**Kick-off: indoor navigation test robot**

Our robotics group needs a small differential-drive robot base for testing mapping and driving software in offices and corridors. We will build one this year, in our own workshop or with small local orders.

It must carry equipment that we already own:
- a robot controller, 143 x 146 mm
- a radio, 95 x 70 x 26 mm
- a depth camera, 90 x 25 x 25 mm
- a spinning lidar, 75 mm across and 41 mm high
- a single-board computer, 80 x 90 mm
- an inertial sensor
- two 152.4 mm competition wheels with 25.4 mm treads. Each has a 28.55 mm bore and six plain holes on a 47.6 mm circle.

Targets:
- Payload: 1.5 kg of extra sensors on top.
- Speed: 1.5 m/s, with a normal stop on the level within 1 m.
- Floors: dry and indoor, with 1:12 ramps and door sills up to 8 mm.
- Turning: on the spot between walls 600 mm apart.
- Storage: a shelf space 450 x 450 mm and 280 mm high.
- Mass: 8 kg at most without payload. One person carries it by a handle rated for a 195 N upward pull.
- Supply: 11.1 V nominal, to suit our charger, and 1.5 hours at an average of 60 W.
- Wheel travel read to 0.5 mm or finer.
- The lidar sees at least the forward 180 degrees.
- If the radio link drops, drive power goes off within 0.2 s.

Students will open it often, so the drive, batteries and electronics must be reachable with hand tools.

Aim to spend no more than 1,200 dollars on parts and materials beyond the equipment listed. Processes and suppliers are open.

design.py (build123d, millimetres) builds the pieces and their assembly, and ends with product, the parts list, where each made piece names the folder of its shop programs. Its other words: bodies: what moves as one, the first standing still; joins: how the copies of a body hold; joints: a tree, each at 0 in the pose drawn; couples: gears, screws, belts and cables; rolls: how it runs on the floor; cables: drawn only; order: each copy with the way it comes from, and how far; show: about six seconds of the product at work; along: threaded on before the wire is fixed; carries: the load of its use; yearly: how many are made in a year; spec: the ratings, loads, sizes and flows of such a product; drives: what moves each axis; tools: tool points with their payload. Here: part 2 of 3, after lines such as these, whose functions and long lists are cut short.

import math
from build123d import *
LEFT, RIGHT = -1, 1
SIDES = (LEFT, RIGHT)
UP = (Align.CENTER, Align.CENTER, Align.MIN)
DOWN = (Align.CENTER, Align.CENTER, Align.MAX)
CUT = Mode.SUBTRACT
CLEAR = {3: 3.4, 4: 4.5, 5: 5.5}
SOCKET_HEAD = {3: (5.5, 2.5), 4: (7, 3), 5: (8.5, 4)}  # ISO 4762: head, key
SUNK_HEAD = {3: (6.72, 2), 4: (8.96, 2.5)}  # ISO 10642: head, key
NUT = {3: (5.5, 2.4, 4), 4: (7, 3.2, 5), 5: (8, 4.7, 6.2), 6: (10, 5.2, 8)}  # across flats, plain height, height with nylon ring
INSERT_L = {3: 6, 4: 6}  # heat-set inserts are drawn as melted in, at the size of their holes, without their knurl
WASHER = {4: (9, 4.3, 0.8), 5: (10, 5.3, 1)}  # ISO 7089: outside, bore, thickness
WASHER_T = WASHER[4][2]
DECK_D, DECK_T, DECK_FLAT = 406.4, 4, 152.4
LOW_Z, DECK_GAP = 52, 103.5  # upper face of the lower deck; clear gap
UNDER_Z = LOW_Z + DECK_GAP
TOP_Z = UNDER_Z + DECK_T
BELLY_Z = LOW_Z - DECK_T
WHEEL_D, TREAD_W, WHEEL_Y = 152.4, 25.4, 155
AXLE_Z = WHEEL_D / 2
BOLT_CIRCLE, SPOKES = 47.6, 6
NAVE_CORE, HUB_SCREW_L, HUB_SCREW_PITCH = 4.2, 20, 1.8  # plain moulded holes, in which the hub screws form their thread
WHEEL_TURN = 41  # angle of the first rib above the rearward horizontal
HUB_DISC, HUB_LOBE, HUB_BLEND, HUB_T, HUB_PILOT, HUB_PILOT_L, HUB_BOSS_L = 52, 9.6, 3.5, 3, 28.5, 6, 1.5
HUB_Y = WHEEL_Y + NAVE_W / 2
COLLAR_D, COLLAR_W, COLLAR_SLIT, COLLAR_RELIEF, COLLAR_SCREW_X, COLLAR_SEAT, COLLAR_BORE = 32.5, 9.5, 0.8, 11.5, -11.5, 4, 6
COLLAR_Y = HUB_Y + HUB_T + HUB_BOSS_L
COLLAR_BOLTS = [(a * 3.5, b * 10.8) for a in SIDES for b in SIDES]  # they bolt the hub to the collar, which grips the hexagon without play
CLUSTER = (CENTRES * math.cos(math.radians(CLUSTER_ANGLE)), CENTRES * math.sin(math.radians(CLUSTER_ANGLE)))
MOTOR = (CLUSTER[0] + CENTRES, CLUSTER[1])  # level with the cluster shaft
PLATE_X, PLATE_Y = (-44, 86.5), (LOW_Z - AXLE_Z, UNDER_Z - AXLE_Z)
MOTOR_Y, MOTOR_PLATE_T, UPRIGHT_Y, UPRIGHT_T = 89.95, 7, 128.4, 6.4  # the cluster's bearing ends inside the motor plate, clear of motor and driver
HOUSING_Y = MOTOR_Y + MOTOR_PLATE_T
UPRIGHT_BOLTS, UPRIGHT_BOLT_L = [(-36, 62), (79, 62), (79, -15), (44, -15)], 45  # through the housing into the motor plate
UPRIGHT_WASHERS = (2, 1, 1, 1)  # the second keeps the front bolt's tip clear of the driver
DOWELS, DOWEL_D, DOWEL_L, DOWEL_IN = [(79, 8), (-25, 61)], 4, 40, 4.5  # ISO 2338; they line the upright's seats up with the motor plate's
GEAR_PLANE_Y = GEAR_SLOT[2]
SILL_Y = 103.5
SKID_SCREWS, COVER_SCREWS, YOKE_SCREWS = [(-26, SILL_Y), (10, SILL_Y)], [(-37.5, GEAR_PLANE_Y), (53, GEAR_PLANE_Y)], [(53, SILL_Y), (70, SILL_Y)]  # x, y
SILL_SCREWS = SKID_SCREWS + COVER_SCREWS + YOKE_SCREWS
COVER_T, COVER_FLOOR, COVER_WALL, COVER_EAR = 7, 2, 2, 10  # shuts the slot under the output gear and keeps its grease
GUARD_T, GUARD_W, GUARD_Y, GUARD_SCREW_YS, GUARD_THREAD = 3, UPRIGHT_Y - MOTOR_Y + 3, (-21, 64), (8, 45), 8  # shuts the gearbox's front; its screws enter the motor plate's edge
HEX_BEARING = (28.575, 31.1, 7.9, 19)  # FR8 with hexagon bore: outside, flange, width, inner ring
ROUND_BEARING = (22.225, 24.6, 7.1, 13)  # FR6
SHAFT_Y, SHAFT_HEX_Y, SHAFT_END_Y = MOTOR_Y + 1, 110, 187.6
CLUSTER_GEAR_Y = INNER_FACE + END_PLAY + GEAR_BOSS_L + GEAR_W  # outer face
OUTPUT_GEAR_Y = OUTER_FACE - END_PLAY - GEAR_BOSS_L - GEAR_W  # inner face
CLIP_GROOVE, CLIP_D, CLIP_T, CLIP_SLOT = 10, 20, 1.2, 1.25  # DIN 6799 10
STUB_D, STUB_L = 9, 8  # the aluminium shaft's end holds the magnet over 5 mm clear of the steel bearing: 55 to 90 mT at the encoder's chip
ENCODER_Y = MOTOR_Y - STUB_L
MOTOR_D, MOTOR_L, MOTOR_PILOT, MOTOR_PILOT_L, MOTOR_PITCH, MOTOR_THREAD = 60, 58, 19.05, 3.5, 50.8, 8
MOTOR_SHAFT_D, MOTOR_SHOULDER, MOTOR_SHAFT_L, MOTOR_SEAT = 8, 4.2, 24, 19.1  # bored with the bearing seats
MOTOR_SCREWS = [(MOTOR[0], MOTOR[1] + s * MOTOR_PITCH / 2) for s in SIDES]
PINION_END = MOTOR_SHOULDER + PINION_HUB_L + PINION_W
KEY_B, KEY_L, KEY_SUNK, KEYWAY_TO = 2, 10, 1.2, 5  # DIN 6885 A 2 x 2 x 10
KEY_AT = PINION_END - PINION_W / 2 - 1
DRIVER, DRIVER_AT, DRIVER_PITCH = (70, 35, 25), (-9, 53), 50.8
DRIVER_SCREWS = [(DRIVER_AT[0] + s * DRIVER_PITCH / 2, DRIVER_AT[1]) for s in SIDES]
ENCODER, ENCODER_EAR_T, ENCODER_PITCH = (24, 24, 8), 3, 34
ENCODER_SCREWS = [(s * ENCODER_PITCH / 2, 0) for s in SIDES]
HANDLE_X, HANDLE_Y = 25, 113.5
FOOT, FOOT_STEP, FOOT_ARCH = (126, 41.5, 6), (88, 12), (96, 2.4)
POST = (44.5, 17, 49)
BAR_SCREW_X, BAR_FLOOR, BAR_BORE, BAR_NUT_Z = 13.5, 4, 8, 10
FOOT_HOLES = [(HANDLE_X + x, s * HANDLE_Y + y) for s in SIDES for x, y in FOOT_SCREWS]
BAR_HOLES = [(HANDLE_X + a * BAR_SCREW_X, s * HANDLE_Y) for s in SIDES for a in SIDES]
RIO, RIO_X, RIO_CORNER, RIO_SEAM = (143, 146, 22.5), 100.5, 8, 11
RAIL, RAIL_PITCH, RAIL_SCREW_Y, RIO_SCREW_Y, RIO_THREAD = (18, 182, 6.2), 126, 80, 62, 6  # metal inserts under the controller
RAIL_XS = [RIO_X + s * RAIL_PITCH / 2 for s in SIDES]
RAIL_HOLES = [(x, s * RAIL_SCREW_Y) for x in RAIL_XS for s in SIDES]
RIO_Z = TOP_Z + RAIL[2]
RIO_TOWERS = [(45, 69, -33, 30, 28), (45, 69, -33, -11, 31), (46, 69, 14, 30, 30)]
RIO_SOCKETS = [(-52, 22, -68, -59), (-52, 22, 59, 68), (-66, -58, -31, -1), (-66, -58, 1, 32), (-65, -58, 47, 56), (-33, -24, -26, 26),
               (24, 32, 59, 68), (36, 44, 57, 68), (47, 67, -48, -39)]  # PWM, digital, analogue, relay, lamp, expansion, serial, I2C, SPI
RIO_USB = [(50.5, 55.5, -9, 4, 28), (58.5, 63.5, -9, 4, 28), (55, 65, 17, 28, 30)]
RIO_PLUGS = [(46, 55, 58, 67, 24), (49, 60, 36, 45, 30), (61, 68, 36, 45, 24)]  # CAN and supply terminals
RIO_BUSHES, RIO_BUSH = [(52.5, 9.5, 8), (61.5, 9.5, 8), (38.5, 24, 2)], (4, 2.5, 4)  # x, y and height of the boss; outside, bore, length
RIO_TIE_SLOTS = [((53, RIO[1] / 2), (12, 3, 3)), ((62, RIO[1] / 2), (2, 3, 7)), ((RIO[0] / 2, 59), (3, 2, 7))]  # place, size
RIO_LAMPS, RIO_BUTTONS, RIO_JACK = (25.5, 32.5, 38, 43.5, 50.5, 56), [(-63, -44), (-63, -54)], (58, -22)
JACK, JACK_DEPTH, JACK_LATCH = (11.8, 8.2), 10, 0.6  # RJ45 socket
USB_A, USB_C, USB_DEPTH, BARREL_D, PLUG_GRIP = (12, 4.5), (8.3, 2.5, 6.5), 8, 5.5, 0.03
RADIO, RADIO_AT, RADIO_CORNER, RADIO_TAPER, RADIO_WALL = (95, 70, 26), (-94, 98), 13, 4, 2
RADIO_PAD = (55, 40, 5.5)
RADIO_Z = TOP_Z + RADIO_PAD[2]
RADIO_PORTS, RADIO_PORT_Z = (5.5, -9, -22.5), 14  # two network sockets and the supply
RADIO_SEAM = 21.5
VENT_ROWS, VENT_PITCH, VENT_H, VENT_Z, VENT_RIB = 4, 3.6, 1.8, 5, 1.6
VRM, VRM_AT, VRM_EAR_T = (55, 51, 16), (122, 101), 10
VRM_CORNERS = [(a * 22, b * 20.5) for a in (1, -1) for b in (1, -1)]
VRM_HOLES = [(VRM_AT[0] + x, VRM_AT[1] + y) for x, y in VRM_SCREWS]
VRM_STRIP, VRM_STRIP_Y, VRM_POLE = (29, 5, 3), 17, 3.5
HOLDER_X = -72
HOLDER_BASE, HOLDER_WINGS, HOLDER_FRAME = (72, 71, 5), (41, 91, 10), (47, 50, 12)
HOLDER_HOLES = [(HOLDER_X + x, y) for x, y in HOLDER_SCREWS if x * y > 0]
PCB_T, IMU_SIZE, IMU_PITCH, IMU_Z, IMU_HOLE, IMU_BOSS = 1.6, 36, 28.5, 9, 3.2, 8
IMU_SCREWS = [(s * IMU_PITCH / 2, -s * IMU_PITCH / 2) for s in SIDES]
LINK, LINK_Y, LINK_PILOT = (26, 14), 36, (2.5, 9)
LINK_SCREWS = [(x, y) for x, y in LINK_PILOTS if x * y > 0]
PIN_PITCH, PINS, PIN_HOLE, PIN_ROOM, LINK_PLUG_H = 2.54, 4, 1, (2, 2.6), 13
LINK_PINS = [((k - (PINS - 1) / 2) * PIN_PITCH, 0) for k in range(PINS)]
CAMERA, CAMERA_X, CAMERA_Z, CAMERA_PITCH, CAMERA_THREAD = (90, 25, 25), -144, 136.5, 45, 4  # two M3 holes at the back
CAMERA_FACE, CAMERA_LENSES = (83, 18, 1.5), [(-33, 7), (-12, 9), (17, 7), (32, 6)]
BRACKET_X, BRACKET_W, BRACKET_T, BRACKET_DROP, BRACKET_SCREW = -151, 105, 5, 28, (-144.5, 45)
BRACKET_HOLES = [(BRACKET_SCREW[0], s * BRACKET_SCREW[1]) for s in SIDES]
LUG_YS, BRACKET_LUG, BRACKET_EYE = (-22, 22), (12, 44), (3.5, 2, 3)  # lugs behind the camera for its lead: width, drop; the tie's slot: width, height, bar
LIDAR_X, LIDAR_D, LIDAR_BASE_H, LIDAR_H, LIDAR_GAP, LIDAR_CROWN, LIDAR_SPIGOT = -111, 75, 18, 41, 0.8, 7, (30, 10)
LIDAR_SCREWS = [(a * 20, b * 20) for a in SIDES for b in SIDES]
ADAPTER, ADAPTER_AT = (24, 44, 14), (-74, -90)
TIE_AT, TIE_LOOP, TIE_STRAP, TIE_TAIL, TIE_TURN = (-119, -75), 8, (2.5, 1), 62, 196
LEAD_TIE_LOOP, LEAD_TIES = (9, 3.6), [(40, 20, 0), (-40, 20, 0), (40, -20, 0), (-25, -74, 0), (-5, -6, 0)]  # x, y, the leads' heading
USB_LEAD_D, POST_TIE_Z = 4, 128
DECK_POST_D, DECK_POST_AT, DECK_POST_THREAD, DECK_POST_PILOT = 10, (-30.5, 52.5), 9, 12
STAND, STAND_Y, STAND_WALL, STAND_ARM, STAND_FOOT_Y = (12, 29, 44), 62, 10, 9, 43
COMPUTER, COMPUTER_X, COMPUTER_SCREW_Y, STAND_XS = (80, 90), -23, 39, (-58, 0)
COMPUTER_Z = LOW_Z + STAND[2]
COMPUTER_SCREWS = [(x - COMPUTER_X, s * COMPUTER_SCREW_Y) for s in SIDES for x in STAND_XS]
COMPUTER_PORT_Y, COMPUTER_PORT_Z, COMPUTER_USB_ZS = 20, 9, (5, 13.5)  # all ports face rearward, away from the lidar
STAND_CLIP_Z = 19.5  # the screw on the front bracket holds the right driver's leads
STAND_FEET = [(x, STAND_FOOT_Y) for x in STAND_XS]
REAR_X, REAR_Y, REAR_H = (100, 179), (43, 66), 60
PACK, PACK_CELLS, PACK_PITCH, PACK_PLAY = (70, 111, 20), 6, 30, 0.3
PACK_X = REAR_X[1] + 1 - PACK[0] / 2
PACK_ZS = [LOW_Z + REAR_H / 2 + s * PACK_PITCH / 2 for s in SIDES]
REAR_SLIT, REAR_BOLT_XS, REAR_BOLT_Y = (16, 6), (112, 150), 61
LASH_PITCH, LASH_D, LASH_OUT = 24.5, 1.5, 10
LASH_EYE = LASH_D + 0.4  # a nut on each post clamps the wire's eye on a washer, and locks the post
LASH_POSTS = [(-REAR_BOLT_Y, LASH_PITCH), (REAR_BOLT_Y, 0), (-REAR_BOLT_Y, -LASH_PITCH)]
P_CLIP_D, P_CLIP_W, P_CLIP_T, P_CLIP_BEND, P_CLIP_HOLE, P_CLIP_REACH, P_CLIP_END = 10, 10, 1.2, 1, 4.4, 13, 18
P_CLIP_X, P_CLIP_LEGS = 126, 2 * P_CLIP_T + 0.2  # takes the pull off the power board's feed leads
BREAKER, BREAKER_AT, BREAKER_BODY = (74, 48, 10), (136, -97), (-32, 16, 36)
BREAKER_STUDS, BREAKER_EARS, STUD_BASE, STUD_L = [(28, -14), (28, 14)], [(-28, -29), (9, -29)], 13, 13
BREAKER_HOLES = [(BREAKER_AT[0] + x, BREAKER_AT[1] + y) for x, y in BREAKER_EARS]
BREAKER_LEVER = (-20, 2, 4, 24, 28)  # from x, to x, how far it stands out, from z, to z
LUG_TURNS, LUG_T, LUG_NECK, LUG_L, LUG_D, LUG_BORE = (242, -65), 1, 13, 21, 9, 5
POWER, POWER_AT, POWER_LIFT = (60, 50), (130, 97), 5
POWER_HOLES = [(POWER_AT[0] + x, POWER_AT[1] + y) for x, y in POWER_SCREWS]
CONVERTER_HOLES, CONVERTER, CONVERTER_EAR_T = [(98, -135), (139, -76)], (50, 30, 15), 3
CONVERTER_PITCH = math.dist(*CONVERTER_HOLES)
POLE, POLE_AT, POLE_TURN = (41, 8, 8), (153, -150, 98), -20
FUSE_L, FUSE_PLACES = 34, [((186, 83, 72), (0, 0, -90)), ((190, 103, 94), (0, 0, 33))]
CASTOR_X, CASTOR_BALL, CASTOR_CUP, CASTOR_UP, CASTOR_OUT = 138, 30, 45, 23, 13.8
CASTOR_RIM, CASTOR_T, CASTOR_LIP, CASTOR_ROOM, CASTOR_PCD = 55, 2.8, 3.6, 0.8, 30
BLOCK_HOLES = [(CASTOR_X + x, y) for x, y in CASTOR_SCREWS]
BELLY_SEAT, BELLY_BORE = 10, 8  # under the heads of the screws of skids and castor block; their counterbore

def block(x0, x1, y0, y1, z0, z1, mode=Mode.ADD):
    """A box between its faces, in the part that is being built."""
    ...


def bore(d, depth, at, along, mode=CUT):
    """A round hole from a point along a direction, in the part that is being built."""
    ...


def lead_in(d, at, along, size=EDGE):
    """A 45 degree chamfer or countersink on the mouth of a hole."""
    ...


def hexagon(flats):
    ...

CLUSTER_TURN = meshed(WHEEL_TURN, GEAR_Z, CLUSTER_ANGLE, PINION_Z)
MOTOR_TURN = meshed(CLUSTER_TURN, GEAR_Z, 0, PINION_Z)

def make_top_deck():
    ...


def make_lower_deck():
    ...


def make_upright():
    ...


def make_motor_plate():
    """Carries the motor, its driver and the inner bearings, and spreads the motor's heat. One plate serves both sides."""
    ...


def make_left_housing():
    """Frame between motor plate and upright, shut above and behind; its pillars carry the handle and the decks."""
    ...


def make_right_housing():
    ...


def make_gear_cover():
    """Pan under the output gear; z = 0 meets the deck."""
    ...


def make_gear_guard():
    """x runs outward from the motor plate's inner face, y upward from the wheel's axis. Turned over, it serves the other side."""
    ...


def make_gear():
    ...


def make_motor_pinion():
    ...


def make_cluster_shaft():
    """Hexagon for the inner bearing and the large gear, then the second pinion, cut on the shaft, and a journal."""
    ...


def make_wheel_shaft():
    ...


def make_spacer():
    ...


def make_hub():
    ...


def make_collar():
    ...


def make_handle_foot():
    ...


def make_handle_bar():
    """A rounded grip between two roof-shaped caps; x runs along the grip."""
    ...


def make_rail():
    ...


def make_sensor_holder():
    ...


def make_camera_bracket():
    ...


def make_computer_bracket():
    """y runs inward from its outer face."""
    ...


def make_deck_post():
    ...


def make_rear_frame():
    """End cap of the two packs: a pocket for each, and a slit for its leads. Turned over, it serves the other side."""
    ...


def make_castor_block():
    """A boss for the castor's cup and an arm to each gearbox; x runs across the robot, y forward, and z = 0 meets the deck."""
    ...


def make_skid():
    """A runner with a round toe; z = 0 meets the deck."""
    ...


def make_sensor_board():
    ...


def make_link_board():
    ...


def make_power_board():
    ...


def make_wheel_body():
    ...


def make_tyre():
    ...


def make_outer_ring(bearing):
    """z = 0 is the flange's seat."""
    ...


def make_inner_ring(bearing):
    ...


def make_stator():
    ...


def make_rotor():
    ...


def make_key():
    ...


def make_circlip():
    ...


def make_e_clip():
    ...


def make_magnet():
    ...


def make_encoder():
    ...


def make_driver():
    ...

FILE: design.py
def make_castor_housing():
    middle = CASTOR_BALL / 2 - CASTOR_OUT
    mouth = math.sqrt(CASTOR_BALL ** 2 / 4 - (middle + CASTOR_LIP) ** 2)
    with BuildPart() as housing:
        Cylinder(CASTOR_CUP / 2, CASTOR_UP, align=UP)
        fillet(housing.edges().group_by(Axis.Z)[-1], 4)
        Cylinder(CASTOR_RIM / 2, CASTOR_T, align=DOWN)
        Cone(mouth + 0.9, CASTOR_CUP / 2 + 0.5, CASTOR_LIP, align=DOWN)
        with Locations((0, 0, middle)):
            Sphere(CASTOR_BALL / 2 + 0.1, mode=CUT)
    return housing.part


def make_castor_ball():
    with BuildPart() as ball:
        with Locations((0, 0, CASTOR_BALL / 2 - CASTOR_OUT)):
            Sphere(CASTOR_BALL / 2)
    return ball.part


# ---------------------------------------------------------------- bought: electronics

def jack_room():
    """An RJ45 socket's hollow, with the notch that the plug's latch springs into; the mouth is on z = 0."""
    with BuildPart() as room:
        Box(*JACK, JACK_DEPTH, align=DOWN)
        block(-2, 2, 0, JACK[1] / 2 + JACK_LATCH + 0.2, -JACK_DEPTH, -2)
    return room.part


def make_controller_board():
    """The controller's board with its headers and terminals, which stand through the case."""
    with BuildPart() as board:
        block(-66, 68, -68, 68, 10, 12)
        for socket in RIO_SOCKETS:
            x0, x1, y0, y1 = socket
            block(*socket, 12, RIO[2] - 0.5)
            block(x0 + 0.8, x1 - 0.8, y0 + 0.8, y1 - 0.8, RIO[2] - 6, RIO[2], CUT)
            with Locations(((x0 + x1) / 2, (y0 + y1) / 2, RIO[2] - 6)):  # two rows of pins
                long = int(max(x1 - x0, y1 - y0) / (2 * PIN_PITCH))
                with GridLocations(*((2 * PIN_PITCH, PIN_PITCH, long, 2) if x1 - x0 > y1 - y0 else (PIN_PITCH, 2 * PIN_PITCH, 2, long))):
                    Box(0.7, 0.7, 5, align=UP)
        for *socket, top in RIO_USB:
            x0, x1, y0, y1 = socket
            block(*socket, 12, top - 0.3)
            block(x0 + 0.5, x1 - 0.5, y0 + 0.5, y1 - 0.5, top - USB_DEPTH, top, CUT)
        for *plug, top in RIO_PLUGS:
            block(*plug, 12, top)
    return board.part


def make_controller():
    with BuildPart() as case:
        with BuildSketch():
            RectangleRounded(*RIO[:2], RIO_CORNER)
        extrude(amount=RIO[2])
        fillet(case.edges().group_by(Axis.Z)[-1], 2.5)
        with BuildSketch(Plane.XY.offset(RIO_SEAM)):
            Rectangle(RIO[0] + 1, RIO[1] + 1)
            RectangleRounded(RIO[0] - 1, RIO[1] - 1, RIO_CORNER, mode=CUT)
        extrude(amount=0.6, mode=CUT)
        for *tower, top in RIO_TOWERS:
            block(*tower, 13, top)
        with BuildSketch(Plane.XY.offset(RIO[2])):  # boss for the USB leads' retainer
            with Locations((57, 9.5)):
                SlotOverall(18, 8)
        extrude(amount=8)
        x, y, height = RIO_BUSHES[-1]
        bore(8, height, (x, y, RIO[2]), (0, 0, 1), Mode.ADD)
        for x, y, height in RIO_BUSHES:
            bore(RIO_BUSH[0], RIO_BUSH[2], (x, y, RIO[2] + height), (0, 0, -1))
        block(-66, 68, -68, 68, 10, 12, CUT)
        for opening in RIO_SOCKETS + RIO_USB + RIO_PLUGS:
            block(*opening[:4], 12, 2 * RIO[2], CUT)
        add(jack_room().moved(Pos(*RIO_JACK, RIO_TOWERS[1][4]) * Rot(Z=-90)), mode=CUT)
        for x in RIO_LAMPS:
            block(x - 1.2, x + 1.2, -RIO[1] / 2, -RIO[1] / 2 + 6, RIO[2] - 3.5, RIO[2], CUT)
        for place in RIO_BUTTONS:
            bore(5, 1.5, (*place, RIO[2]), (0, 0, -1))
        for a in SIDES:  # slots for cable ties, and the tapped holes underneath
            for b in SIDES:
                for (x, y), size in RIO_TIE_SLOTS:
                    with Locations((a * x, b * y, RIO_SEAM / 2)):
                        Box(*size, mode=CUT)
                bore(3, RIO_THREAD, (a * RAIL_PITCH / 2, b * RIO_SCREW_Y, 0), (0, 0, 1))
    return case.part


def make_controller_button():
    with BuildPart() as button:
        Cylinder(2.5, 2.5, align=UP)
        fillet(button.edges().group_by(Axis.Z)[-1], 0.8)
    return button.part


def radio_shape(inset):
    """The radio's outside, or the room within its wall: it widens upward."""
    with BuildPart() as shape:
        for z, less in ((inset, RADIO_TAPER), (RADIO[2] - inset, 0)):
            with BuildSketch(Plane.XY.offset(z)):
                RectangleRounded(RADIO[0] - less - 2 * inset, RADIO[1] - less - 2 * inset, RADIO_CORNER - less / 2 - inset)
        loft()
    return shape.part


RADIO_BAY = (RADIO[0] / 2 - 16, RADIO[0] / 2, -16.5, 13, RADIO_PORT_Z - 7, RADIO_PORT_Z + 7)


def make_radio():
    with BuildPart() as case:
        add(radio_shape(0))
        fillet(case.edges().group_by(Axis.Z)[-1], 1.5)
        fillet(case.edges().group_by(Axis.Z)[0], 1.5)
        add(radio_shape(RADIO_WALL), mode=CUT)
        with BuildSketch(mode=Mode.PRIVATE) as vents:
            with Locations((-8, 0)):
                Rectangle(RADIO[0] - 4, RADIO[1] + 2)
            with GridLocations(15, 0, 5, 1):
                Rectangle(VENT_RIB, RADIO[1] + 2, mode=CUT)
            with Locations((-RADIO[0] / 2, 0)):
                with GridLocations(0, 13, 1, 3):
                    Rectangle(20, VENT_RIB, mode=CUT)
        for row in range(VENT_ROWS):
            extrude(vents.sketch.moved(Pos(Z=VENT_Z + row * VENT_PITCH)), amount=VENT_H, mode=CUT)
        with BuildSketch(Plane.XY.offset(RADIO_SEAM)):  # the lid's seam
            Rectangle(RADIO[0] + 1, RADIO[1] + 1)
            RectangleRounded(RADIO[0] - 1.6, RADIO[1] - 1.6, RADIO_CORNER - 0.8, mode=CUT)
        extrude(amount=0.4, mode=CUT)
        block(*RADIO_BAY, CUT)
        bore(BARREL_D + 5, 12, (RADIO[0] / 2, RADIO_PORTS[2], RADIO_PORT_Z), (-1, 0, 0), Mode.ADD)
        bore(BARREL_D, 9, (RADIO[0] / 2, RADIO_PORTS[2], RADIO_PORT_Z), (-1, 0, 0))
        with GridLocations(RADIO[0] - 24, RADIO[1] - 24, 2, 2):  # feet
            Cylinder(4, 1.5, align=DOWN)
        for y in (-13, -4.5, 4.5, 13):  # status lamps
            bore(1.5, 0.6, (-RADIO[0] / 2 + 8, y, RADIO[2]), (0, 0, -1))
    return case.part


def make_radio_board():
    with BuildPart() as board:
        block(-RADIO[0] / 2 + 8, RADIO_BAY[0], -RADIO[1] / 2 + 8, RADIO[1] / 2 - 8, RADIO_WALL, RADIO[2] - 6)
    return board.part


def make_radio_sockets():
    with BuildPart() as sockets:
        block(*RADIO_BAY)
        for y in RADIO_PORTS[:2]:
            add(jack_room().moved(Pos(RADIO[0] / 2, y, RADIO_PORT_Z) * Rot(90, 90, 0)), mode=CUT)
    return sockets.part


def make_radio_pad():
    with BuildPart() as pad:
        Box(*RADIO_PAD, align=UP)
    return pad.part


def make_network_plug():
    """RJ45 plug with its moulded boot."""
    with BuildPart() as plug:
        Box(JACK[0] - 0.1, JACK[1] - 0.1, JACK_DEPTH, align=DOWN)
        with BuildSketch(Plane.YZ):
            Polygon((JACK[1] / 2 - 0.1, -7), (JACK[1] / 2 + JACK_LATCH, -2.05), (JACK[1] / 2 - 0.1, -2.05), align=None)
        extrude(amount=1.8, both=True)
        with BuildSketch():
            RectangleRounded(JACK[0] + 1, JACK[1] + 1.5, 2)
        extrude(amount=12)
        for z, size in ((12, (11, 9)), (20, (7.5, 7.5))):
            with BuildSketch(Plane.XY.offset(z)):
                RectangleRounded(*size, 2.5)
        loft()
        for z in (12.6, 14.4, 16.2, 18):  # ribs of the strain relief
            with BuildSketch(Plane.XY.offset(z)):
                Rectangle(12, 12)
                Circle(3.1, mode=CUT)
            extrude(amount=0.7, mode=CUT)
        with Locations((0, JACK[1] / 2, 5)):  # thumb cap over the latch
            Sphere(3.5)
    return plug.part


def make_barrel_plug():
    """5.5 x 2.1 mm supply plug."""
    with BuildPart() as plug:
        Cylinder((BARREL_D + PLUG_GRIP) / 2, 9, align=DOWN)
        Cylinder(5, 18, align=UP)
        with Locations((0, 0, 18)):
            Cone(4, 2.8, 13, align=UP)
        for z in (20, 22.5, 25, 27.5):  # ribs of the strain relief
            with BuildSketch(Plane.XY.offset(z)):
                Circle(5)
                Circle(2.4, mode=CUT)
            extrude(amount=1, mode=CUT)
    return plug.part


def make_usb_plug():
    with BuildPart() as plug:
        Box(USB_A[0] + PLUG_GRIP, USB_A[1] + PLUG_GRIP, USB_DEPTH, align=DOWN)
        with BuildSketch():
            RectangleRounded(15, 8, 2)
        extrude(amount=18)
    return plug.part


def make_camera_plug():
    """Angled USB-C plug; its lead leaves toward -y."""
    with BuildPart() as plug:
        with BuildSketch():
            SlotOverall(USB_C[0] + PLUG_GRIP, USB_C[1] + PLUG_GRIP)
        extrude(amount=-USB_C[2])
        with BuildSketch():
            with Locations((0, -9)):
                RectangleRounded(11, 26, 3)
        extrude(amount=7)
    return plug.part


def make_regulator():
    with BuildPart() as case:
        with BuildSketch():
            RectangleRounded(*VRM[:2], 4)
        extrude(amount=VRM[2])
        chamfer(case.edges().group_by(Axis.Z)[-1], 1)
        with Locations(*[(x, y, VRM[2]) for x, y in VRM_CORNERS]):
            CounterBoreHole(CLEAR[3] / 2, 3.3, VRM[2] - VRM_EAR_T)
        with Locations(*[(0, s * (VRM_STRIP_Y - VRM_STRIP[1]), VRM[2]) for s in SIDES]):  # the terminals' wire entries
            with GridLocations(VRM_POLE, 0, 8, 1):
                Hole(1.1, 4)
        block(10, 22, -6, 6, VRM[2], VRM[2] + 2)  # supply terminal
    return case.part


def make_regulator_strip():
    """Eight push-in terminals."""
    with BuildPart() as strip:
        Box(*VRM_STRIP, align=UP)
        with Locations((0, 0, VRM_STRIP[2])):
            with GridLocations(VRM_POLE, 0, 7, 1):
                Box(0.7, VRM_STRIP[1], 3, mode=CUT)
    return strip.part


def make_link_header():
    with BuildPart() as header:
        Box(PINS * PIN_PITCH, PIN_PITCH + 1, LINK_PLUG_H, align=UP)
        with Locations((0, 0, PIN_PITCH)):  # seams between the four sockets
            with GridLocations(PIN_PITCH, PIN_PITCH + 1, PINS - 1, 2):
                Box(0.5, 0.8, LINK_PLUG_H, align=UP, mode=CUT)
        with Locations(*LINK_PINS):
            Cylinder(PIN_HOLE / 2 - 0.05, 3, align=DOWN)
    return header.part


CAMERA_USB = Pos(-CAMERA[0] / 2, 0, -CAMERA[2] + 7) * Rot(0, -90, 0)


def make_camera():
    """The face looks along +z."""
    with BuildPart() as case:
        with BuildSketch():
            SlotOverall(*CAMERA[:2])
        extrude(amount=-CAMERA[2])
        chamfer(case.edges().group_by(Axis.Z)[-1], 6, 1.8)
        with BuildSketch():
            SlotOverall(*CAMERA_FACE[:2])
        extrude(amount=-CAMERA_FACE[2], mode=CUT)
        with BuildSketch(Plane(CAMERA_USB)):
            SlotOverall(*USB_C[:2])
        extrude(amount=-USB_C[2], mode=CUT)
        for s in SIDES:
            bore(3, CAMERA_THREAD, (s * CAMERA_PITCH / 2, 0, -CAMERA[2]), (0, 0, 1))
        bore(6.35, 6, (0, -CAMERA[1] / 2, -15), (0, 1, 0))  # 1/4-20 tripod socket
    return case.part


def make_camera_face():
    with BuildPart() as face:
        with BuildSketch():
            SlotOverall(*CAMERA_FACE[:2])
        extrude(amount=-CAMERA_FACE[2])
        for x, d in CAMERA_LENSES:
            lead_in(d - 2, (x, 0, 0), (0, 0, -1), 1)
    return face.part


def make_lidar_base():
    with BuildPart() as base:
        Cylinder(LIDAR_D / 2, LIDAR_BASE_H, align=UP)
        fillet(base.edges().group_by(Axis.Z)[0], 3)
        Cylinder(LIDAR_SPIGOT[0] / 2, LIDAR_BASE_H + LIDAR_SPIGOT[1], align=UP)
        for place in LIDAR_SCREWS:
            bore(3, 6, (*place, 0), (0, 0, 1))
    return base.part


def make_lidar_head():
    height = LIDAR_H - LIDAR_BASE_H - LIDAR_GAP
    with BuildPart() as head:
        Cylinder(LIDAR_D / 2, height, align=UP)
        fillet(head.edges().group_by(Axis.Z)[-1], LIDAR_CROWN)
        bore(LIDAR_SPIGOT[0] + 0.1, LIDAR_SPIGOT[1] - LIDAR_GAP + 0.05, (0, 0, 0), (0, 0, 1))
        for y, d in ((-12, 7), (12, 11)):  # laser and receiver
            bore(d, 8, (LIDAR_D / 2, y, 9), (-1, 0, 0))
    return head.part


def make_adapter():
    with BuildPart() as adapter:
        with BuildSketch(Plane.XZ):
            with Locations((0, ADAPTER[2] / 2)):
                RectangleRounded(ADAPTER[0], ADAPTER[2], 5)
        extrude(amount=ADAPTER[1] / 2, both=True)
    return adapter.part


def make_cable_tie():
    """Drawn through two holes of the deck round a bundle that runs along y; the tail is left uncut."""
    width, thick = TIE_STRAP
    with BuildPart() as tie:
        for grow, mode in ((thick, Mode.ADD), (0, CUT)):
            with BuildSketch(Plane.XZ) as loop:
                with Locations((0, -DECK_T - grow)):
                    Rectangle(TIE_LOOP + 2 * grow, DECK_T + TIE_LOOP + 2 * grow, align=(Align.CENTER, Align.MIN))
                fillet(loop.vertices().group_by(Axis.Y)[-1], 3 + grow)
            extrude(amount=width / 2, both=True, mode=mode)
        block(-1, 4, -2.3, 2.3, TIE_LOOP + 0.2, TIE_LOOP + 5)
        block(0, TIE_TAIL, -width / 2, width / 2, TIE_LOOP + 3.5, TIE_LOOP + 3.5 + thick)
    return tie.part


def make_short_tie(across, low, high, corner):
    """A tie with its tail cut off, drawn tight round leads that run along y; the sizes are its loop's inside."""
    width, thick = TIE_STRAP
    with BuildPart() as tie:
        for grow, mode in ((thick, Mode.ADD), (0, CUT)):
            with BuildSketch(Plane.XZ) as loop:
                with Locations((0, low - grow)):
                    Rectangle(across + 2 * grow, high - low + 2 * grow, align=(Align.CENTER, Align.MIN))
                fillet(loop.vertices().group_by(Axis.Y)[-1], corner + grow)
            extrude(amount=width / 2, both=True, mode=mode)
        block(-2.3, 2.3, -2.3, 2.3, high + 0.2, high + 3.7)
    return tie.part


def make_p_clip():
    """Drawn closed; the leads run along y."""
    loop, bend = (P_CLIP_D + P_CLIP_T) / 2, P_CLIP_BEND + P_CLIP_T / 2
    middle, upper = loop + P_CLIP_T / 2, P_CLIP_LEGS - P_CLIP_T / 2
    fall = math.degrees(math.asin((middle - upper - bend) / (loop + bend)))
    knee = (loop + bend) * math.cos(math.radians(fall))
    with BuildPart() as clip:
        with BuildLine(Plane.XZ) as band:
            Line((P_CLIP_END, P_CLIP_T / 2), (0, P_CLIP_T / 2))
            CenterArc((0, middle), loop, -90, -270 - fall)
            CenterArc((knee, upper + bend), bend, 180 - fall, 90 + fall)
            Line((knee, upper), (P_CLIP_END, upper))
        with BuildSketch(Plane((P_CLIP_END, 0, P_CLIP_T / 2), x_dir=(0, 1, 0), z_dir=(-1, 0, 0))):
            Rectangle(P_CLIP_W, P_CLIP_T)
        sweep(path=band.line)
        bore(P_CLIP_HOLE, P_CLIP_LEGS, (P_CLIP_REACH, 0, 0), (0, 0, 1))
        fillet(clip.edges().filter_by(Axis.Z).group_by(Axis.X)[-1], 0.4 * P_CLIP_W)
    return clip.part


def make_computer():
    """Single-board computer: USB, network and supply sockets at the rear, behind its heat sink."""
    half = COMPUTER[0] / 2
    with BuildPart() as computer:
        with BuildSketch():
            RectangleRounded(*COMPUTER, 3)
            with Locations(*COMPUTER_SCREWS):
                Circle(IMU_HOLE / 2, mode=CUT)
        extrude(amount=PCB_T)
        block(half - 17, half, -30, 30, 0, 18)
        block(-19, 19, -30, 30, 0, 28)
        with Locations((0, 0, 28)):
            with GridLocations(0, 5, 1, 11):
                Box(38, 3, 14, align=DOWN, mode=CUT)
        with Locations(*[(half, -COMPUTER_PORT_Y, z) for z in COMPUTER_USB_ZS]):
            Box(2 * USB_DEPTH, *USB_A, mode=CUT)
        bore(BARREL_D, 9, (half, COMPUTER_PORT_Y, COMPUTER_PORT_Z), (-1, 0, 0))
        add(jack_room().moved(Pos(half, 0, COMPUTER_PORT_Z) * Rot(90, 90, 0)), mode=CUT)
    return computer.part


def make_converter():
    with BuildPart() as case:
        with BuildSketch():
            SlotCenterToCenter(CONVERTER_PITCH, 11)
            with GridLocations(CONVERTER_PITCH, 0, 2, 1):
                Circle(CLEAR[4] / 2, mode=CUT)
        extrude(amount=-CONVERTER_EAR_T)
        with BuildSketch():
            RectangleRounded(*CONVERTER[:2], 3)
        extrude(amount=-CONVERTER[2])
    return case.part


def make_pack():
    """Six cells side by side in black tape; under the tape a glass-fibre plate covers their ends, and takes the lashing wire."""
    pitch = (PACK[1] - PACK[2]) / (PACK_CELLS - 1)
    with BuildPart() as pack:
        with BuildSketch(Plane.YZ):
            with GridLocations(pitch, 0, PACK_CELLS, 1):
                Circle(PACK[2] / 2)
            Rectangle(PACK[1] - PACK[2], PACK[2] - 4)
        extrude(amount=PACK[0] / 2, both=True)
        chamfer(pack.edges().group_by(Axis.X)[-1], 1.5)
    return pack.part


def make_lashing():
    """Tie wire, drawn tight across the packs' ends, with an eye round each of three screws."""
    eye = 2 + LASH_D / 2
    with BuildPart() as wire:
        for y, z in LASH_POSTS:
            with BuildSketch(Plane.YZ):
                with Locations((y, z)):
                    Circle(eye + LASH_D / 2 + 0.3)
                    Circle(eye - LASH_D / 2, mode=CUT)
            extrude(amount=LASH_EYE / 2, both=True)
        for a, b in zip(LASH_POSTS, LASH_POSTS[1:]):
            start, run = Vector(0, *a), Vector(0, *b) - Vector(0, *a)
            bore(LASH_D, run.length - 2 * eye, start + run.normalized() * eye, run, Mode.ADD)
    return wire.part


def make_breaker():
    x0, x1, height = BREAKER_BODY
    with BuildPart() as case:
        with BuildSketch():
            RectangleRounded(*BREAKER[:2], 4)
        extrude(amount=BREAKER[2])
        with BuildSketch():
            with Locations(((x0 + x1) / 2, 0)):
                RectangleRounded(x1 - x0, BREAKER[1] - 6, 5)
        extrude(amount=height)
        chamfer(case.edges().group_by(Axis.Z)[-1], 3)
        with BuildSketch():
            with Locations(*BREAKER_EARS):
                RectangleRounded(12, 12, 4)
                Circle(CLEAR[4] / 2, mode=CUT)
        extrude(amount=6)
        with Locations(*BREAKER_STUDS):
            Cylinder(7, STUD_BASE, align=UP)
    return case.part


def make_breaker_button():
    with BuildPart() as button:
        Cylinder(3.5, 9, align=UP)
        fillet(button.edges().group_by(Axis.Z)[-1], 1)
    return button.part


def make_breaker_lever():
    """Swings out when the breaker opens; pushed back, it closes it again. Drawn closed."""
    x0, x1, out, z0, z1 = BREAKER_LEVER
    side = 3 - BREAKER[1] / 2
    with BuildPart() as lever:
        block(x0, x1, side - out, side, z0, z1)
        fillet(lever.edges().filter_by(Axis.Z).group_by(Axis.Y)[0], out / 2)
    return lever.part


def make_breaker_stud():
    with BuildPart() as stud:
        Cylinder(6, 1, align=UP)
        Cylinder(3, STUD_L, align=UP)
    return stud.part


def make_lug():
    """Crimp ring terminal for an M6 stud."""
    with BuildPart() as lug:
        with BuildSketch():
            Circle(6)
            Rectangle(LUG_NECK + 1, LUG_BORE, align=(Align.MIN, Align.CENTER))
            Circle(3.2, mode=CUT)
        extrude(amount=LUG_T)
        bore(LUG_BORE + 1.5, 8, (LUG_NECK, 0, LUG_BORE / 2), (1, 0, 0), Mode.ADD)
    return lug.part


def make_lug_sleeve():
    with BuildPart() as sleeve:
        bore(LUG_D, LUG_L, (LUG_NECK + 1, 0, LUG_BORE / 2), (1, 0, 0), Mode.ADD)
        fillet(sleeve.edges().filter_by(GeomType.CIRCLE), 1)
        bore(LUG_BORE + 1.5, 7, (LUG_NECK + 1, 0, LUG_BORE / 2), (1, 0, 0))
    return sleeve.part


def make_barrel_sleeve():
    """Heat-shrink over the barrel of the battery-side lug."""
    with BuildPart() as sleeve:
        bore(LUG_BORE + 2.5, 10, (LUG_NECK + 1, 0, LUG_BORE / 2), (1, 0, 0), Mode.ADD)
        bore(LUG_BORE + 1.5, 7, (LUG_NECK + 1, 0, LUG_BORE / 2), (1, 0, 0))
    return sleeve.part


def make_pole():
    """A mated pair of Powerpole housings."""
    with BuildPart() as pole:
        Box(*POLE)
        with BuildSketch(Plane.YZ):
            Rectangle(POLE[1] + 1, POLE[2] + 1)
            Rectangle(POLE[1] - 1, POLE[2] - 1, mode=CUT)
        seam = extrude(amount=0.4, both=True, mode=Mode.PRIVATE)
        with GridLocations(9, 0, 2, 1):
            add(seam, mode=CUT)
        with GridLocations(POLE[0], 0, 2, 1):
            Box(3, POLE[1] - 2, POLE[2] - 2, mode=CUT)
        with GridLocations(23, POLE[1], 2, 2):  # dovetail grooves, by which the housings stack
            Box(10, 1, 4, mode=CUT)
    return pole.part


def make_fuse_holder():
    """Its leads run along x, and the cap stands toward +y."""
    with BuildPart() as holder:
        Cylinder(4, FUSE_L, rotation=(0, 90, 0))
        with BuildSketch(Plane.XZ):
            RectangleRounded(23, 11, 3)
        extrude(amount=-12)
        with BuildSketch(Plane.XZ.offset(-12)):
            RectangleRounded(20, 9, 3)
        extrude(amount=-8)
        with Locations((0, 8, -5.5), (0, 8, 5.5)):  # sunk panels
            Box(14, 5, 1, mode=CUT)
        with BuildSketch():  # the cap's tether
            with Locations((13, 12)):
                Circle(4.5)
                Circle(2.5, mode=CUT)
        extrude(amount=1.5, both=True)
    return holder.part


# ---------------------------------------------------------------- bought: fasteners

def shank(d, length):
    with BuildPart() as pin:
        Cylinder(d / 2, length, align=DOWN)
        chamfer(pin.edges().group_by(Axis.Z)[0], 0.12 * d)
    return pin.part


def make_cap_screw(m, length):
    head, key = SOCKET_HEAD[m]
    with BuildPart() as screw:
        Cylinder(head / 2, m, align=UP)
        chamfer(screw.edges().group_by(Axis.Z)[-1], m / 12)
        extrude(hexagon(key).moved(Pos(Z=m)), amount=-0.55 * m, mode=CUT)
        add(shank(m, length))
    return screw.part


def make_sunk_screw(m, length):
    head, key = SUNK_HEAD[m]
    with BuildPart() as screw:
        Cone(m / 2, head / 2, (head - m) / 2, align=DOWN)
        add(shank(m, length))
        extrude(hexagon(key), amount=-0.44 * m, mode=CUT)
    return screw.part


def make_button_screw():
    """ISO 7380 M4 x 10."""
    with BuildPart() as screw:
        with BuildSketch(Plane.XZ):
            with BuildLine():
                Polyline((1.55, 2.2), (0, 2.2), (0, 0), (3.8, 0), (3.8, 0.33))
                ThreePointArc((3.8, 0.33), (2.85, 1.5), (1.55, 2.2))
            make_face()
        revolve(axis=Axis.Z)
        extrude(hexagon(2.5).moved(Pos(Z=2.2)), amount=-1.3, mode=CUT)
        add(shank(4, 10))
    return screw.part


def make_hex_bolt(m, length):
    with BuildPart() as bolt:
        extrude(hexagon(NUT[m][0]), amount=0.7 * m)
        add(shank(m, length))
    return bolt.part


def make_tapping_screw():
    with BuildPart() as screw:
        Cylinder(2.75, 2.4, align=UP)
        fillet(screw.edges().group_by(Axis.Z)[-1], 1)
        Cylinder(1.45, 7.2, align=DOWN)
        with Locations((0, 0, -7.2)):
            Cone(0.3, 1.45, 2.3, align=DOWN)
        with Locations((0, 0, 2.4)):
            with PolarLocations(0, 2, 0, 180):
                Box(3, 0.7, 1.4, align=DOWN, mode=CUT)
    return screw.part


def make_nut(m, locking=True):
    flats, plain, full = NUT[m]
    with BuildPart() as nut:
        extrude(hexagon(flats), amount=plain)
        if locking:
            Cylinder(0.47 * flats, full, align=UP)
        Hole(m / 2)
    return nut.part


def make_dowel():
    with BuildPart() as pin:
        Cylinder(DOWEL_D / 2, DOWEL_L, align=UP)
        chamfer(pin.edges().filter_by(GeomType.CIRCLE), 0.4)
    return pin.part


def make_ring(outside, inside, height, align=UP):
    """Washers, spacers and heat-set inserts."""
    with BuildPart() as ring:
        Cylinder(outside / 2, height, align=align)
        Hole(inside / 2)
    return ring.part


# ---------------------------------------------------------------- places

FLIP = Rot(X=180)


def across(side, y, at=(0, 0), turn=0):
    """A place on an axis across the robot, with z outward; 'at' is measured from the wheel's axis."""
    return Pos(at[0], side * y, AXLE_Z + at[1]) * Rot(X=-90 * side) * Rot(Z=-side * turn)


def on(z, places, turn=Location()):
    return [Pos(x, y, z) * turn for x, y in places]


def each_side(y, places=((0, 0),), turn=0, inward=False):
    return [across(s, y, at, turn) * (FLIP if inward else Location()) for s in SIDES for at in places]


def both(places):
    return [(x, s * y) for s in SIDES for x, y in places]


def moved(places, dx, dy=0):
    return [(x + dx, y + dy) for x, y in places]


RIO_PLACE = Pos(RIO_X, 0, RIO_Z)
RADIO_PLACE = Pos(*RADIO_AT, RADIO_Z)
COMPUTER_PLACE = Pos(COMPUTER_X, 0, COMPUTER_Z)
CAMERA_PLACE = Pos(CAMERA_X, 0, CAMERA_Z) * Rot(0, -90, 0) * Rot(Z=-90)
BREAKER_PLACE = Pos(*BREAKER_AT, LOW_Z)
POLE_PLACE = Pos(*POLE_AT) * Rot(Z=POLE_TURN)
REARWARD = Rot(90, 90, 0)
DRIVER_FACE, MOTOR_END = MOTOR_Y - DRIVER[2], MOTOR_Y - MOTOR_L
LUGS = [BREAKER_PLACE * Pos(*at, STUD_BASE + 1) * Rot(Z=turn) for at, turn in zip(BREAKER_STUDS, LUG_TURNS)]
LASH_PLACES = [Pos(REAR_X[1], y, LOW_Z + REAR_H / 2 + z) * REARWARD for y, z in LASH_POSTS]
HUB_SCREWS = [across(s, HUB_Y + HUB_T, turn=WHEEL_TURN + a) * Pos(BOLT_CIRCLE / 2) for s in SIDES for a in (0, 120, 240)]
BOLT_PLACES = list(zip(each_side(UPRIGHT_Y + UPRIGHT_T, UPRIGHT_BOLTS), 2 * UPRIGHT_WASHERS))
REAR_BOLTS = both([(x, REAR_BOLT_Y) for x in REAR_BOLT_XS])
P_CLIP_PLACES = [Pos(P_CLIP_X, REAR_BOLT_Y, LOW_Z + REAR_H),
                 Location(Plane((STAND_XS[0] - STAND[0] / 2, STAND_Y - STAND_WALL / 2, LOW_Z + STAND_CLIP_Z - P_CLIP_REACH), x_dir=(0, 0, 1), z_dir=(-1, 0, 0)))]
GREASE_PLACES = [Pos(PLATE_X[1], s * GEAR_PLANE_Y, AXLE_Z) * REARWARD for s in SIDES]
LUG_X, LUG_Z = CAMERA_X + CAMERA[2] + BRACKET_T / 2, UNDER_Z - BRACKET_LUG[1]
(CX0, CY0), (CX1, CY1) = CONVERTER_HOLES

if __name__ == "__main__":
    upright, gear, pinion, cluster, shaft = make_upright(), make_gear(), make_motor_pinion(), make_cluster_shaft(), make_wheel_shaft()
    spacer, hub, collar, wheel, tyre = make_spacer(), make_hub(), make_collar(), make_wheel_body(), make_tyre()
    hex_outer, hex_inner = make_outer_ring(HEX_BEARING), make_inner_ring(HEX_BEARING)
    round_outer, round_inner = make_outer_ring(ROUND_BEARING), make_inner_ring(ROUND_BEARING)
    stator, rotor, key, circlip, e_clip, magnet = make_stator(), make_rotor(), make_key(), make_circlip(), make_e_clip(), make_magnet()
    encoder, driver, foot, rail, rear_frame, pack = make_encoder(), make_driver(), make_handle_foot(), make_rail(), make_rear_frame(), make_pack()
    plug, barrel, usb, button, strip = make_network_plug(), make_barrel_plug(), make_usb_plug(), make_controller_button(), make_regulator_strip()
    stud, lug, pole, fuse = make_breaker_stud(), make_lug(), make_pole(), make_fuse_holder()
    bracket, post, button_screw = make_computer_bracket(), make_deck_post(), make_button_screw()
    insert = {m: make_ring(m + 1, m, length, DOWN) for m, length in INSERT_L.items()}
    cap = {size: make_cap_screw(*size) for size in ((3, 8), (3, 12), (3, 16), (3, 20), (4, 10), (4, 16), (4, 20), (4, 25), (4, 50), (4, 70), (5, 14), (5, HUB_SCREW_L))}
    sunk = {size: make_sunk_screw(*size) for size in ((3, 10), (4, 16))}
    bolt, tapping, nut3, nut4, nut6 = make_hex_bolt(5, UPRIGHT_BOLT_L), make_tapping_screw(), make_nut(3), make_nut(4), make_nut(6, False)
    washer, washer5, standoff, encoder_spacer = make_ring(*WASHER[4]), make_ring(*WASHER[5]), make_ring(6, 3.2, POWER_LIFT), make_ring(6, 3.2, STUB_L)
    motor_plate, guard, dowel, cover, skid, clip, plain_nut4, bush = make_motor_plate(), make_gear_guard(), make_dowel(), make_gear_cover(), make_skid(), make_p_clip(), make_nut(4, False), make_ring(*RIO_BUSH, DOWN)
    lead_tie, camera_tie = make_short_tie(LEAD_TIE_LOOP[0], -DECK_T, LEAD_TIE_LOOP[1], 1.5), make_short_tie(BRACKET_T, -BRACKET_EYE[2], USB_LEAD_D + 0.2, 1.5)

    hex_seats = lambda turned: each_side(UPRIGHT_Y, turn=WHEEL_TURN * turned, inward=True) + each_side(HOUSING_Y, [CLUSTER], CLUSTER_TURN * turned)
    round_seats = each_side(HOUSING_Y) + each_side(UPRIGHT_Y, [CLUSTER], inward=True)
    rotors, axles = each_side(MOTOR_Y, [MOTOR], MOTOR_TURN), lambda y: each_side(y, turn=WHEEL_TURN)

    assembly = Compound(children=[
        Pos(Z=BELLY_Z) * make_lower_deck(),  # Lower deck-1
        Pos(Z=UNDER_Z) * make_top_deck(),  # Top deck-1
        across(LEFT, HOUSING_Y) * make_left_housing(),  # Left housing-1
        across(RIGHT, HOUSING_Y) * make_right_housing(),  # Right housing-1
        across(LEFT, UPRIGHT_Y) * upright,  # Upright-1
        across(LEFT, -UPRIGHT_Y - UPRIGHT_T) * upright,  # Upright-2
        across(LEFT, MOTOR_Y) * motor_plate,  # Motor plate-1
        across(LEFT, -HOUSING_Y) * motor_plate,  # Motor plate-2
        *[p * dowel for p in each_side(HOUSING_Y - DOWEL_IN, DOWELS)],  # Dowel
        *[p * hex_outer for p in hex_seats(0)],  # Hex bearing outer
        *[p * hex_inner for p in hex_seats(1)],  # Hex bearing inner
        *[p * round_outer for p in round_seats],  # Round bearing outer
        *[p * round_inner for p in round_seats],  # Round bearing inner
        *[p * stator for p in each_side(MOTOR_Y, [MOTOR])],  # Motor stator
        *[p * rotor for p in rotors],  # Motor rotor
        *[p * Pos(MOTOR_SHAFT_D / 2 - KEY_SUNK, 0, KEY_AT) * Rot(Y=90) * key for p in rotors],  # Key
        *[p * Pos(Z=MOTOR_SHOULDER) * pinion for p in rotors],  # Motor pinion
        *[p * Pos(Z=PINION_END) * circlip for p in rotors],  # Circlip
        *[p * cluster for p in each_side(SHAFT_Y, [CLUSTER], CLUSTER_TURN)],  # Cluster shaft
        *[p * gear for p in axles(OUTPUT_GEAR_Y) + each_side(CLUSTER_GEAR_Y, [CLUSTER], CLUSTER_TURN, True)],  # Gear
        *[p * shaft for p in axles(SHAFT_Y)],  # Wheel shaft
        *[p * e_clip for p in axles(OUTPUT_GEAR_Y - CLIP_T)],  # E-clip
        *[p * magnet for p in axles(SHAFT_Y - STUB_L)],  # Encoder magnet
        *[p * spacer for p in axles(UPRIGHT_Y + UPRIGHT_T)],  # Wheel spacer
        *[p * wheel for p in axles(WHEEL_Y)],  # Wheel
        *[p * tyre for p in axles(WHEEL_Y)],  # Tyre
        *[p * hub for p in axles(HUB_Y)],  # Hub
        *[p * cap[5, HUB_SCREW_L] for p in HUB_SCREWS],  # Hub screw
        *[p * collar for p in axles(COLLAR_Y)],  # Collar
        *[p * Pos(COLLAR_SCREW_X, COLLAR_SEAT, COLLAR_W / 2) * Rot(X=-90) * cap[3, 12] for p in axles(COLLAR_Y)],  # Collar screw
        *[p * Pos(x, y, COLLAR_W) * cap[3, 16] for p in axles(COLLAR_Y) for x, y in COLLAR_BOLTS],  # Collar bolt
        *[p * washer5 for p in each_side(HOUSING_Y, MOTOR_SCREWS)],  # Motor washer
        *[p * cap[5, 14] for p in each_side(HOUSING_Y + WASHER[5][2], MOTOR_SCREWS)],  # Motor screw
        *[p * Pos(Z=k * WASHER[5][2]) * washer5 for p, count in BOLT_PLACES for k in range(count)],  # Upright washer
        *[p * Pos(Z=count * WASHER[5][2]) * bolt for p, count in BOLT_PLACES],  # Upright bolt
        *[p * insert[4] for p in GREASE_PLACES],  # Grease insert
        *[p * button_screw for p in GREASE_PLACES],  # Grease screw
        *[p * encoder for p in each_side(ENCODER_Y, inward=True)],  # Encoder
        *[p * encoder_spacer for p in each_side(ENCODER_Y, ENCODER_SCREWS)],  # Encoder spacer
        *[p * cap[3, 16] for p in each_side(ENCODER_Y - ENCODER_EAR_T, ENCODER_SCREWS, inward=True)],  # Encoder screw
        *[p * driver for p in each_side(MOTOR_Y, [DRIVER_AT], inward=True)],  # Motor driver
        *[p * cap[4, 25] for p in each_side(DRIVER_FACE + 6, DRIVER_SCREWS, inward=True)],  # Driver screw
        *[p * insert[4] for p in on(LOW_Z, both(SILL_SCREWS) + both(STAND_FEET), FLIP)],  # Base insert
        *[p * cap[4, 10] for p in on(BELLY_Z, both(STAND_FEET) + both([DECK_POST_AT]), FLIP)],  # Base screw
        *[Location(Plane((PLATE_X[0] - GUARD_T / 2, s * MOTOR_Y, AXLE_Z), x_dir=(0, s, 0), z_dir=(s, 0, 0))) * guard for s in SIDES],  # Gear guard
        *[Pos(PLATE_X[0] - GUARD_T, s * (MOTOR_Y + MOTOR_PLATE_T / 2), AXLE_Z + y) * Rot(Y=-90) * cap[3, 8] for s in SIDES for y in GUARD_SCREW_YS],  # Guard screw
        *[p * cover for p in on(BELLY_Z, both([(0, GEAR_PLANE_Y)]))],  # Gear cover
        *[p * cap[4, 16] for p in on(BELLY_Z - COVER_T, both(COVER_SCREWS), FLIP)],  # Cover screw
        *[p * skid for p in on(BELLY_Z, both([(0, SILL_Y)]))],  # Skid
        *[p * cap[4, 20] for p in on(BELLY_Z - BELLY_SEAT, both(SKID_SCREWS), FLIP)],  # Skid screw
        *[Pos(x, s * STAND_Y, LOW_Z) * Rot(Z=90 + 90 * s) * bracket for s in SIDES for x in STAND_XS],  # Computer bracket
        *[p * post for p in on(LOW_Z, both([DECK_POST_AT]))],  # Deck post
        *[p * insert[4] for p in on(UNDER_Z, FOOT_HOLES)],  # Top insert
        *[p * cap[4, 10] for p in on(TOP_Z, both([DECK_POST_AT]))],  # Post screw
        COMPUTER_PLACE * make_computer(),  # Computer-1
        *[p * insert[3] for p in on(COMPUTER_Z, moved(COMPUTER_SCREWS, COMPUTER_X))],  # Computer insert
        *[p * cap[3, 8] for p in on(COMPUTER_Z + PCB_T, moved(COMPUTER_SCREWS, COMPUTER_X))],  # Computer screw
        Pos(CASTOR_X, 0, BELLY_Z) * Rot(Z=90) * make_castor_block(),  # Castor block-1
        Pos(CASTOR_X, 0, CASTOR_OUT) * make_castor_housing(),  # Castor housing-1
        Pos(CASTOR_X, 0, CASTOR_OUT) * make_castor_ball(),  # Castor ball-1
        *[p * insert[4] for p in on(BELLY_Z, BLOCK_HOLES)],  # Castor insert
        *[p * cap[4, 20] for p in on(BELLY_Z - BELLY_SEAT, both(YOKE_SCREWS), FLIP)],  # Castor screw
        *[p * button_screw for p in on(LOW_Z, BLOCK_HOLES)],  # Block screw
        Pos(Z=LOW_Z + REAR_H / 2) * FLIP * rear_frame,  # Rear frame-1
        Pos(Z=LOW_Z + REAR_H / 2) * rear_frame,  # Rear frame-2
        *[p * cap[4, 70] for p in on(LOW_Z + REAR_H, REAR_BOLTS)],  # Rear bolt
        *[p * nut4 for p in on(BELLY_Z, REAR_BOLTS + BREAKER_HOLES, FLIP)],  # Belly nut
        *[p * clip for p in P_CLIP_PLACES],  # Cable clip
        *[p * Pos(P_CLIP_REACH) * insert[4] for p in P_CLIP_PLACES],  # Clip insert
        *[p * Pos(P_CLIP_REACH, 0, P_CLIP_LEGS) * washer for p in P_CLIP_PLACES],  # Clip washer
        *[p * Pos(P_CLIP_REACH, 0, P_CLIP_LEGS + WASHER_T) * cap[4, 10] for p in P_CLIP_PLACES],  # Clip screw
        *[Pos(PACK_X, 0, z) * pack for z in PACK_ZS],  # Battery pack
        *[p * insert[4] for p in LASH_PLACES],  # Lashing insert
        *[p * Pos(Z=LASH_OUT) * cap[4, 16] for p in LASH_PLACES],  # Lashing screw
        *[p * washer for p in LASH_PLACES],  # Lashing washer
        *[p * Pos(Z=WASHER_T + LASH_EYE) * plain_nut4 for p in LASH_PLACES],  # Lashing nut
        Pos(PACK_X + PACK[0] / 2 + LASH_D / 2, 0, LOW_Z + REAR_H / 2) * make_lashing(),  # Lashing wire-1
        BREAKER_PLACE * make_breaker(),  # Breaker-1
        BREAKER_PLACE * Pos(-6, -7, BREAKER_BODY[2]) * make_breaker_button(),  # Breaker button-1
        BREAKER_PLACE * make_breaker_lever(),  # Breaker lever-1
        *[BREAKER_PLACE * p * stud for p in on(STUD_BASE, BREAKER_STUDS)],  # Breaker stud
        *[p * cap[4, 16] for p in on(LOW_Z + 6, BREAKER_HOLES)],  # Breaker screw
        *[p * lug for p in LUGS],  # Ring terminal
        LUGS[0] * make_lug_sleeve(),  # Terminal sleeve-1
        LUGS[1] * make_barrel_sleeve(),  # Barrel sleeve-1
        *[p * Pos(Z=LUG_T) * nut6 for p in LUGS],  # Stud nut
        POLE_PLACE * Pos(Y=POLE[1] / 2) * pole,  # Plus pole-1
        POLE_PLACE * Pos(Y=-POLE[1] / 2) * pole,  # Minus pole-1
        *[Location(*p) * fuse for p in FUSE_PLACES],  # Fuse holder
        Pos(*POWER_AT, LOW_Z + POWER_LIFT) * make_power_board(),  # Power board-1
        *[p * standoff for p in on(LOW_Z, POWER_HOLES)],  # Board spacer
        *[p * cap[3, 16] for p in on(LOW_Z + POWER_LIFT + PCB_T, POWER_HOLES)],  # Board screw
        *[p * cap[3, 20] for p in on(TOP_Z + VRM_EAR_T, VRM_HOLES)],  # Regulator screw
        *[p * nut3 for p in on(BELLY_Z, POWER_HOLES, FLIP) + on(UNDER_Z, VRM_HOLES, FLIP)],  # Module nut
        Pos(LIDAR_X, 0, LOW_Z) * make_lidar_base(),  # Lidar base-1
        Pos(LIDAR_X, 0, LOW_Z + LIDAR_BASE_H + LIDAR_GAP) * make_lidar_head(),  # Lidar head-1
        *[p * cap[3, 8] for p in on(BELLY_Z, moved(LIDAR_SCREWS, LIDAR_X), FLIP)],  # Lidar screw
        Pos(*ADAPTER_AT, LOW_Z) * make_adapter(),  # Lidar adapter-1
        Pos(*TIE_AT, LOW_Z) * Rot(Z=TIE_TURN) * make_cable_tie(),  # Cable tie-1
        *[Pos(x, y, LOW_Z) * Rot(Z=heading + 90) * lead_tie for x, y, heading in LEAD_TIES],  # Lead tie
        *[Pos(LUG_X, y, LUG_Z) * FLIP * camera_tie for y in LUG_YS],  # Camera tie
        Pos(DECK_POST_AT[0], -DECK_POST_AT[1], POST_TIE_Z) * Rot(X=90) * make_short_tie(DECK_POST_D, -DECK_POST_D / 2 - USB_LEAD_D - 0.2, DECK_POST_D / 2, 4),  # Post tie-1
        *[p * foot for p in on(TOP_Z, both([(HANDLE_X, HANDLE_Y)]))],  # Handle foot
        Pos(HANDLE_X, 0, TOP_Z + POST[2]) * Rot(Z=90) * make_handle_bar(),  # Handle bar-1
        *[p * cap[4, 16] for p in on(TOP_Z + FOOT[2], FOOT_HOLES)],  # Foot screw
        *[p * cap[4, 50] for p in on(TOP_Z + POST[2] + BAR_FLOOR, BAR_HOLES)],  # Bar screw
        *[p * nut4 for p in on(TOP_Z + BAR_NUT_Z, BAR_HOLES, FLIP)],  # Bar nut
        *[Pos(x, 0, TOP_Z) * rail for x in RAIL_XS],  # Rail
        *[p * cap[4, 16] for p in on(RIO_Z, RAIL_HOLES)],  # Rail screw
        *[p * sunk[3, 10] for p in on(TOP_Z, both([(x, RIO_SCREW_Y) for x in RAIL_XS]), FLIP)],  # Controller screw
        RIO_PLACE * make_controller(),  # Controller-1
        RIO_PLACE * make_controller_board(),  # Controller board-1
        *[RIO_PLACE * p * button for p in on(RIO[2] - 1.5, RIO_BUTTONS)],  # Controller button
        *[RIO_PLACE * Pos(x, y, RIO[2] + height) * bush for x, y, height in RIO_BUSHES],  # Controller bush
        Pos(*VRM_AT, TOP_Z) * make_regulator(),  # Regulator-1
        *[Pos(*VRM_AT, TOP_Z + VRM[2]) * Pos(Y=s * VRM_STRIP_Y) * strip for s in SIDES],  # Regulator strip
        Pos(*RADIO_AT, TOP_Z) * make_radio_pad(),  # Radio pad-1
        RADIO_PLACE * make_radio(),  # Radio-1
        RADIO_PLACE * make_radio_board(),  # Radio board-1
        RADIO_PLACE * make_radio_sockets(),  # Radio sockets-1
        RIO_PLACE * Pos(*RIO_JACK, RIO_TOWERS[1][4]) * Rot(Z=-90) * plug,  # Controller plug-1
        RADIO_PLACE * Pos(RADIO[0] / 2, RADIO_PORTS[0], RADIO_PORT_Z) * REARWARD * plug,  # Controller plug-2
        RADIO_PLACE * Pos(RADIO[0] / 2, RADIO_PORTS[1], RADIO_PORT_Z) * REARWARD * plug,  # Computer plug-1
        COMPUTER_PLACE * Pos(COMPUTER[0] / 2, 0, COMPUTER_PORT_Z) * REARWARD * plug,  # Computer plug-2
        RADIO_PLACE * Pos(RADIO[0] / 2, RADIO_PORTS[2], RADIO_PORT_Z) * REARWARD * barrel,  # Barrel plug-1
        COMPUTER_PLACE * Pos(COMPUTER[0] / 2, COMPUTER_PORT_Y, COMPUTER_PORT_Z) * REARWARD * barrel,  # Barrel plug-2
        *[COMPUTER_PLACE * Pos(COMPUTER[0] / 2, -COMPUTER_PORT_Y, z) * REARWARD * usb for z in COMPUTER_USB_ZS],  # USB plug
        Pos(HOLDER_X, 0, TOP_Z) * make_sensor_holder(),  # Sensor holder-1
        *[p * sunk[4, 16] for p in on(TOP_Z + HOLDER_BASE[2], HOLDER_HOLES)],  # Holder screw
        Pos(HOLDER_X, 0, TOP_Z + IMU_Z) * make_sensor_board(),  # Sensor board-1
        *[p * insert[3] for p in on(TOP_Z + IMU_Z, moved(IMU_SCREWS, HOLDER_X))],  # Sensor insert
        *[p * cap[3, 8] for p in on(TOP_Z + IMU_Z + PCB_T, moved(IMU_SCREWS, HOLDER_X))],  # Sensor screw
        Pos(HOLDER_X, LINK_Y, TOP_Z + HOLDER_WINGS[2]) * make_link_board(),  # Link board-1
        Pos(HOLDER_X, LINK_Y, TOP_Z + HOLDER_WINGS[2] + PCB_T) * make_link_header(),  # Link header-1
        *[p * tapping for p in on(TOP_Z + HOLDER_WINGS[2] + PCB_T, moved(LINK_SCREWS, HOLDER_X, LINK_Y))],  # Link screw
        Pos(BRACKET_X, 0, UNDER_Z) * make_camera_bracket(),  # Camera bracket-1
        CAMERA_PLACE * make_camera(),  # Camera-1
        CAMERA_PLACE * make_camera_face(),  # Camera face-1
        CAMERA_PLACE * CAMERA_USB * make_camera_plug(),  # Camera plug-1
        *[Pos(CAMERA_X + CAMERA[2] + BRACKET_T, s * CAMERA_PITCH / 2, CAMERA_Z) * REARWARD * cap[3, 8] for s in SIDES],  # Camera screw
        Pos((CX0 + CX1) / 2, (CY0 + CY1) / 2, UNDER_Z) * Rot(Z=math.degrees(math.atan2(CY1 - CY0, CX1 - CX0))) * make_converter(),  # Converter-1
        *[p * washer for p in on(TOP_Z, BRACKET_HOLES + CONVERTER_HOLES)],  # Washer
        *[p * cap[4, 16] for p in on(TOP_Z + WASHER_T, BRACKET_HOLES + CONVERTER_HOLES)],  # Bright screw
        *[p * nut4 for p in on(UNDER_Z, RAIL_HOLES + HOLDER_HOLES, FLIP) + on(UNDER_Z - BRACKET_T, BRACKET_HOLES, FLIP) + on(UNDER_Z - CONVERTER_EAR_T, CONVERTER_HOLES, FLIP)],  # Deck nut
    ])


# ---------------------------------------------------------------- product

def copies(name, *numbers):
    return [f"{name}-{n}" for n in numbers]


def run(name, first, last):
    return copies(name, *range(first, last + 1))
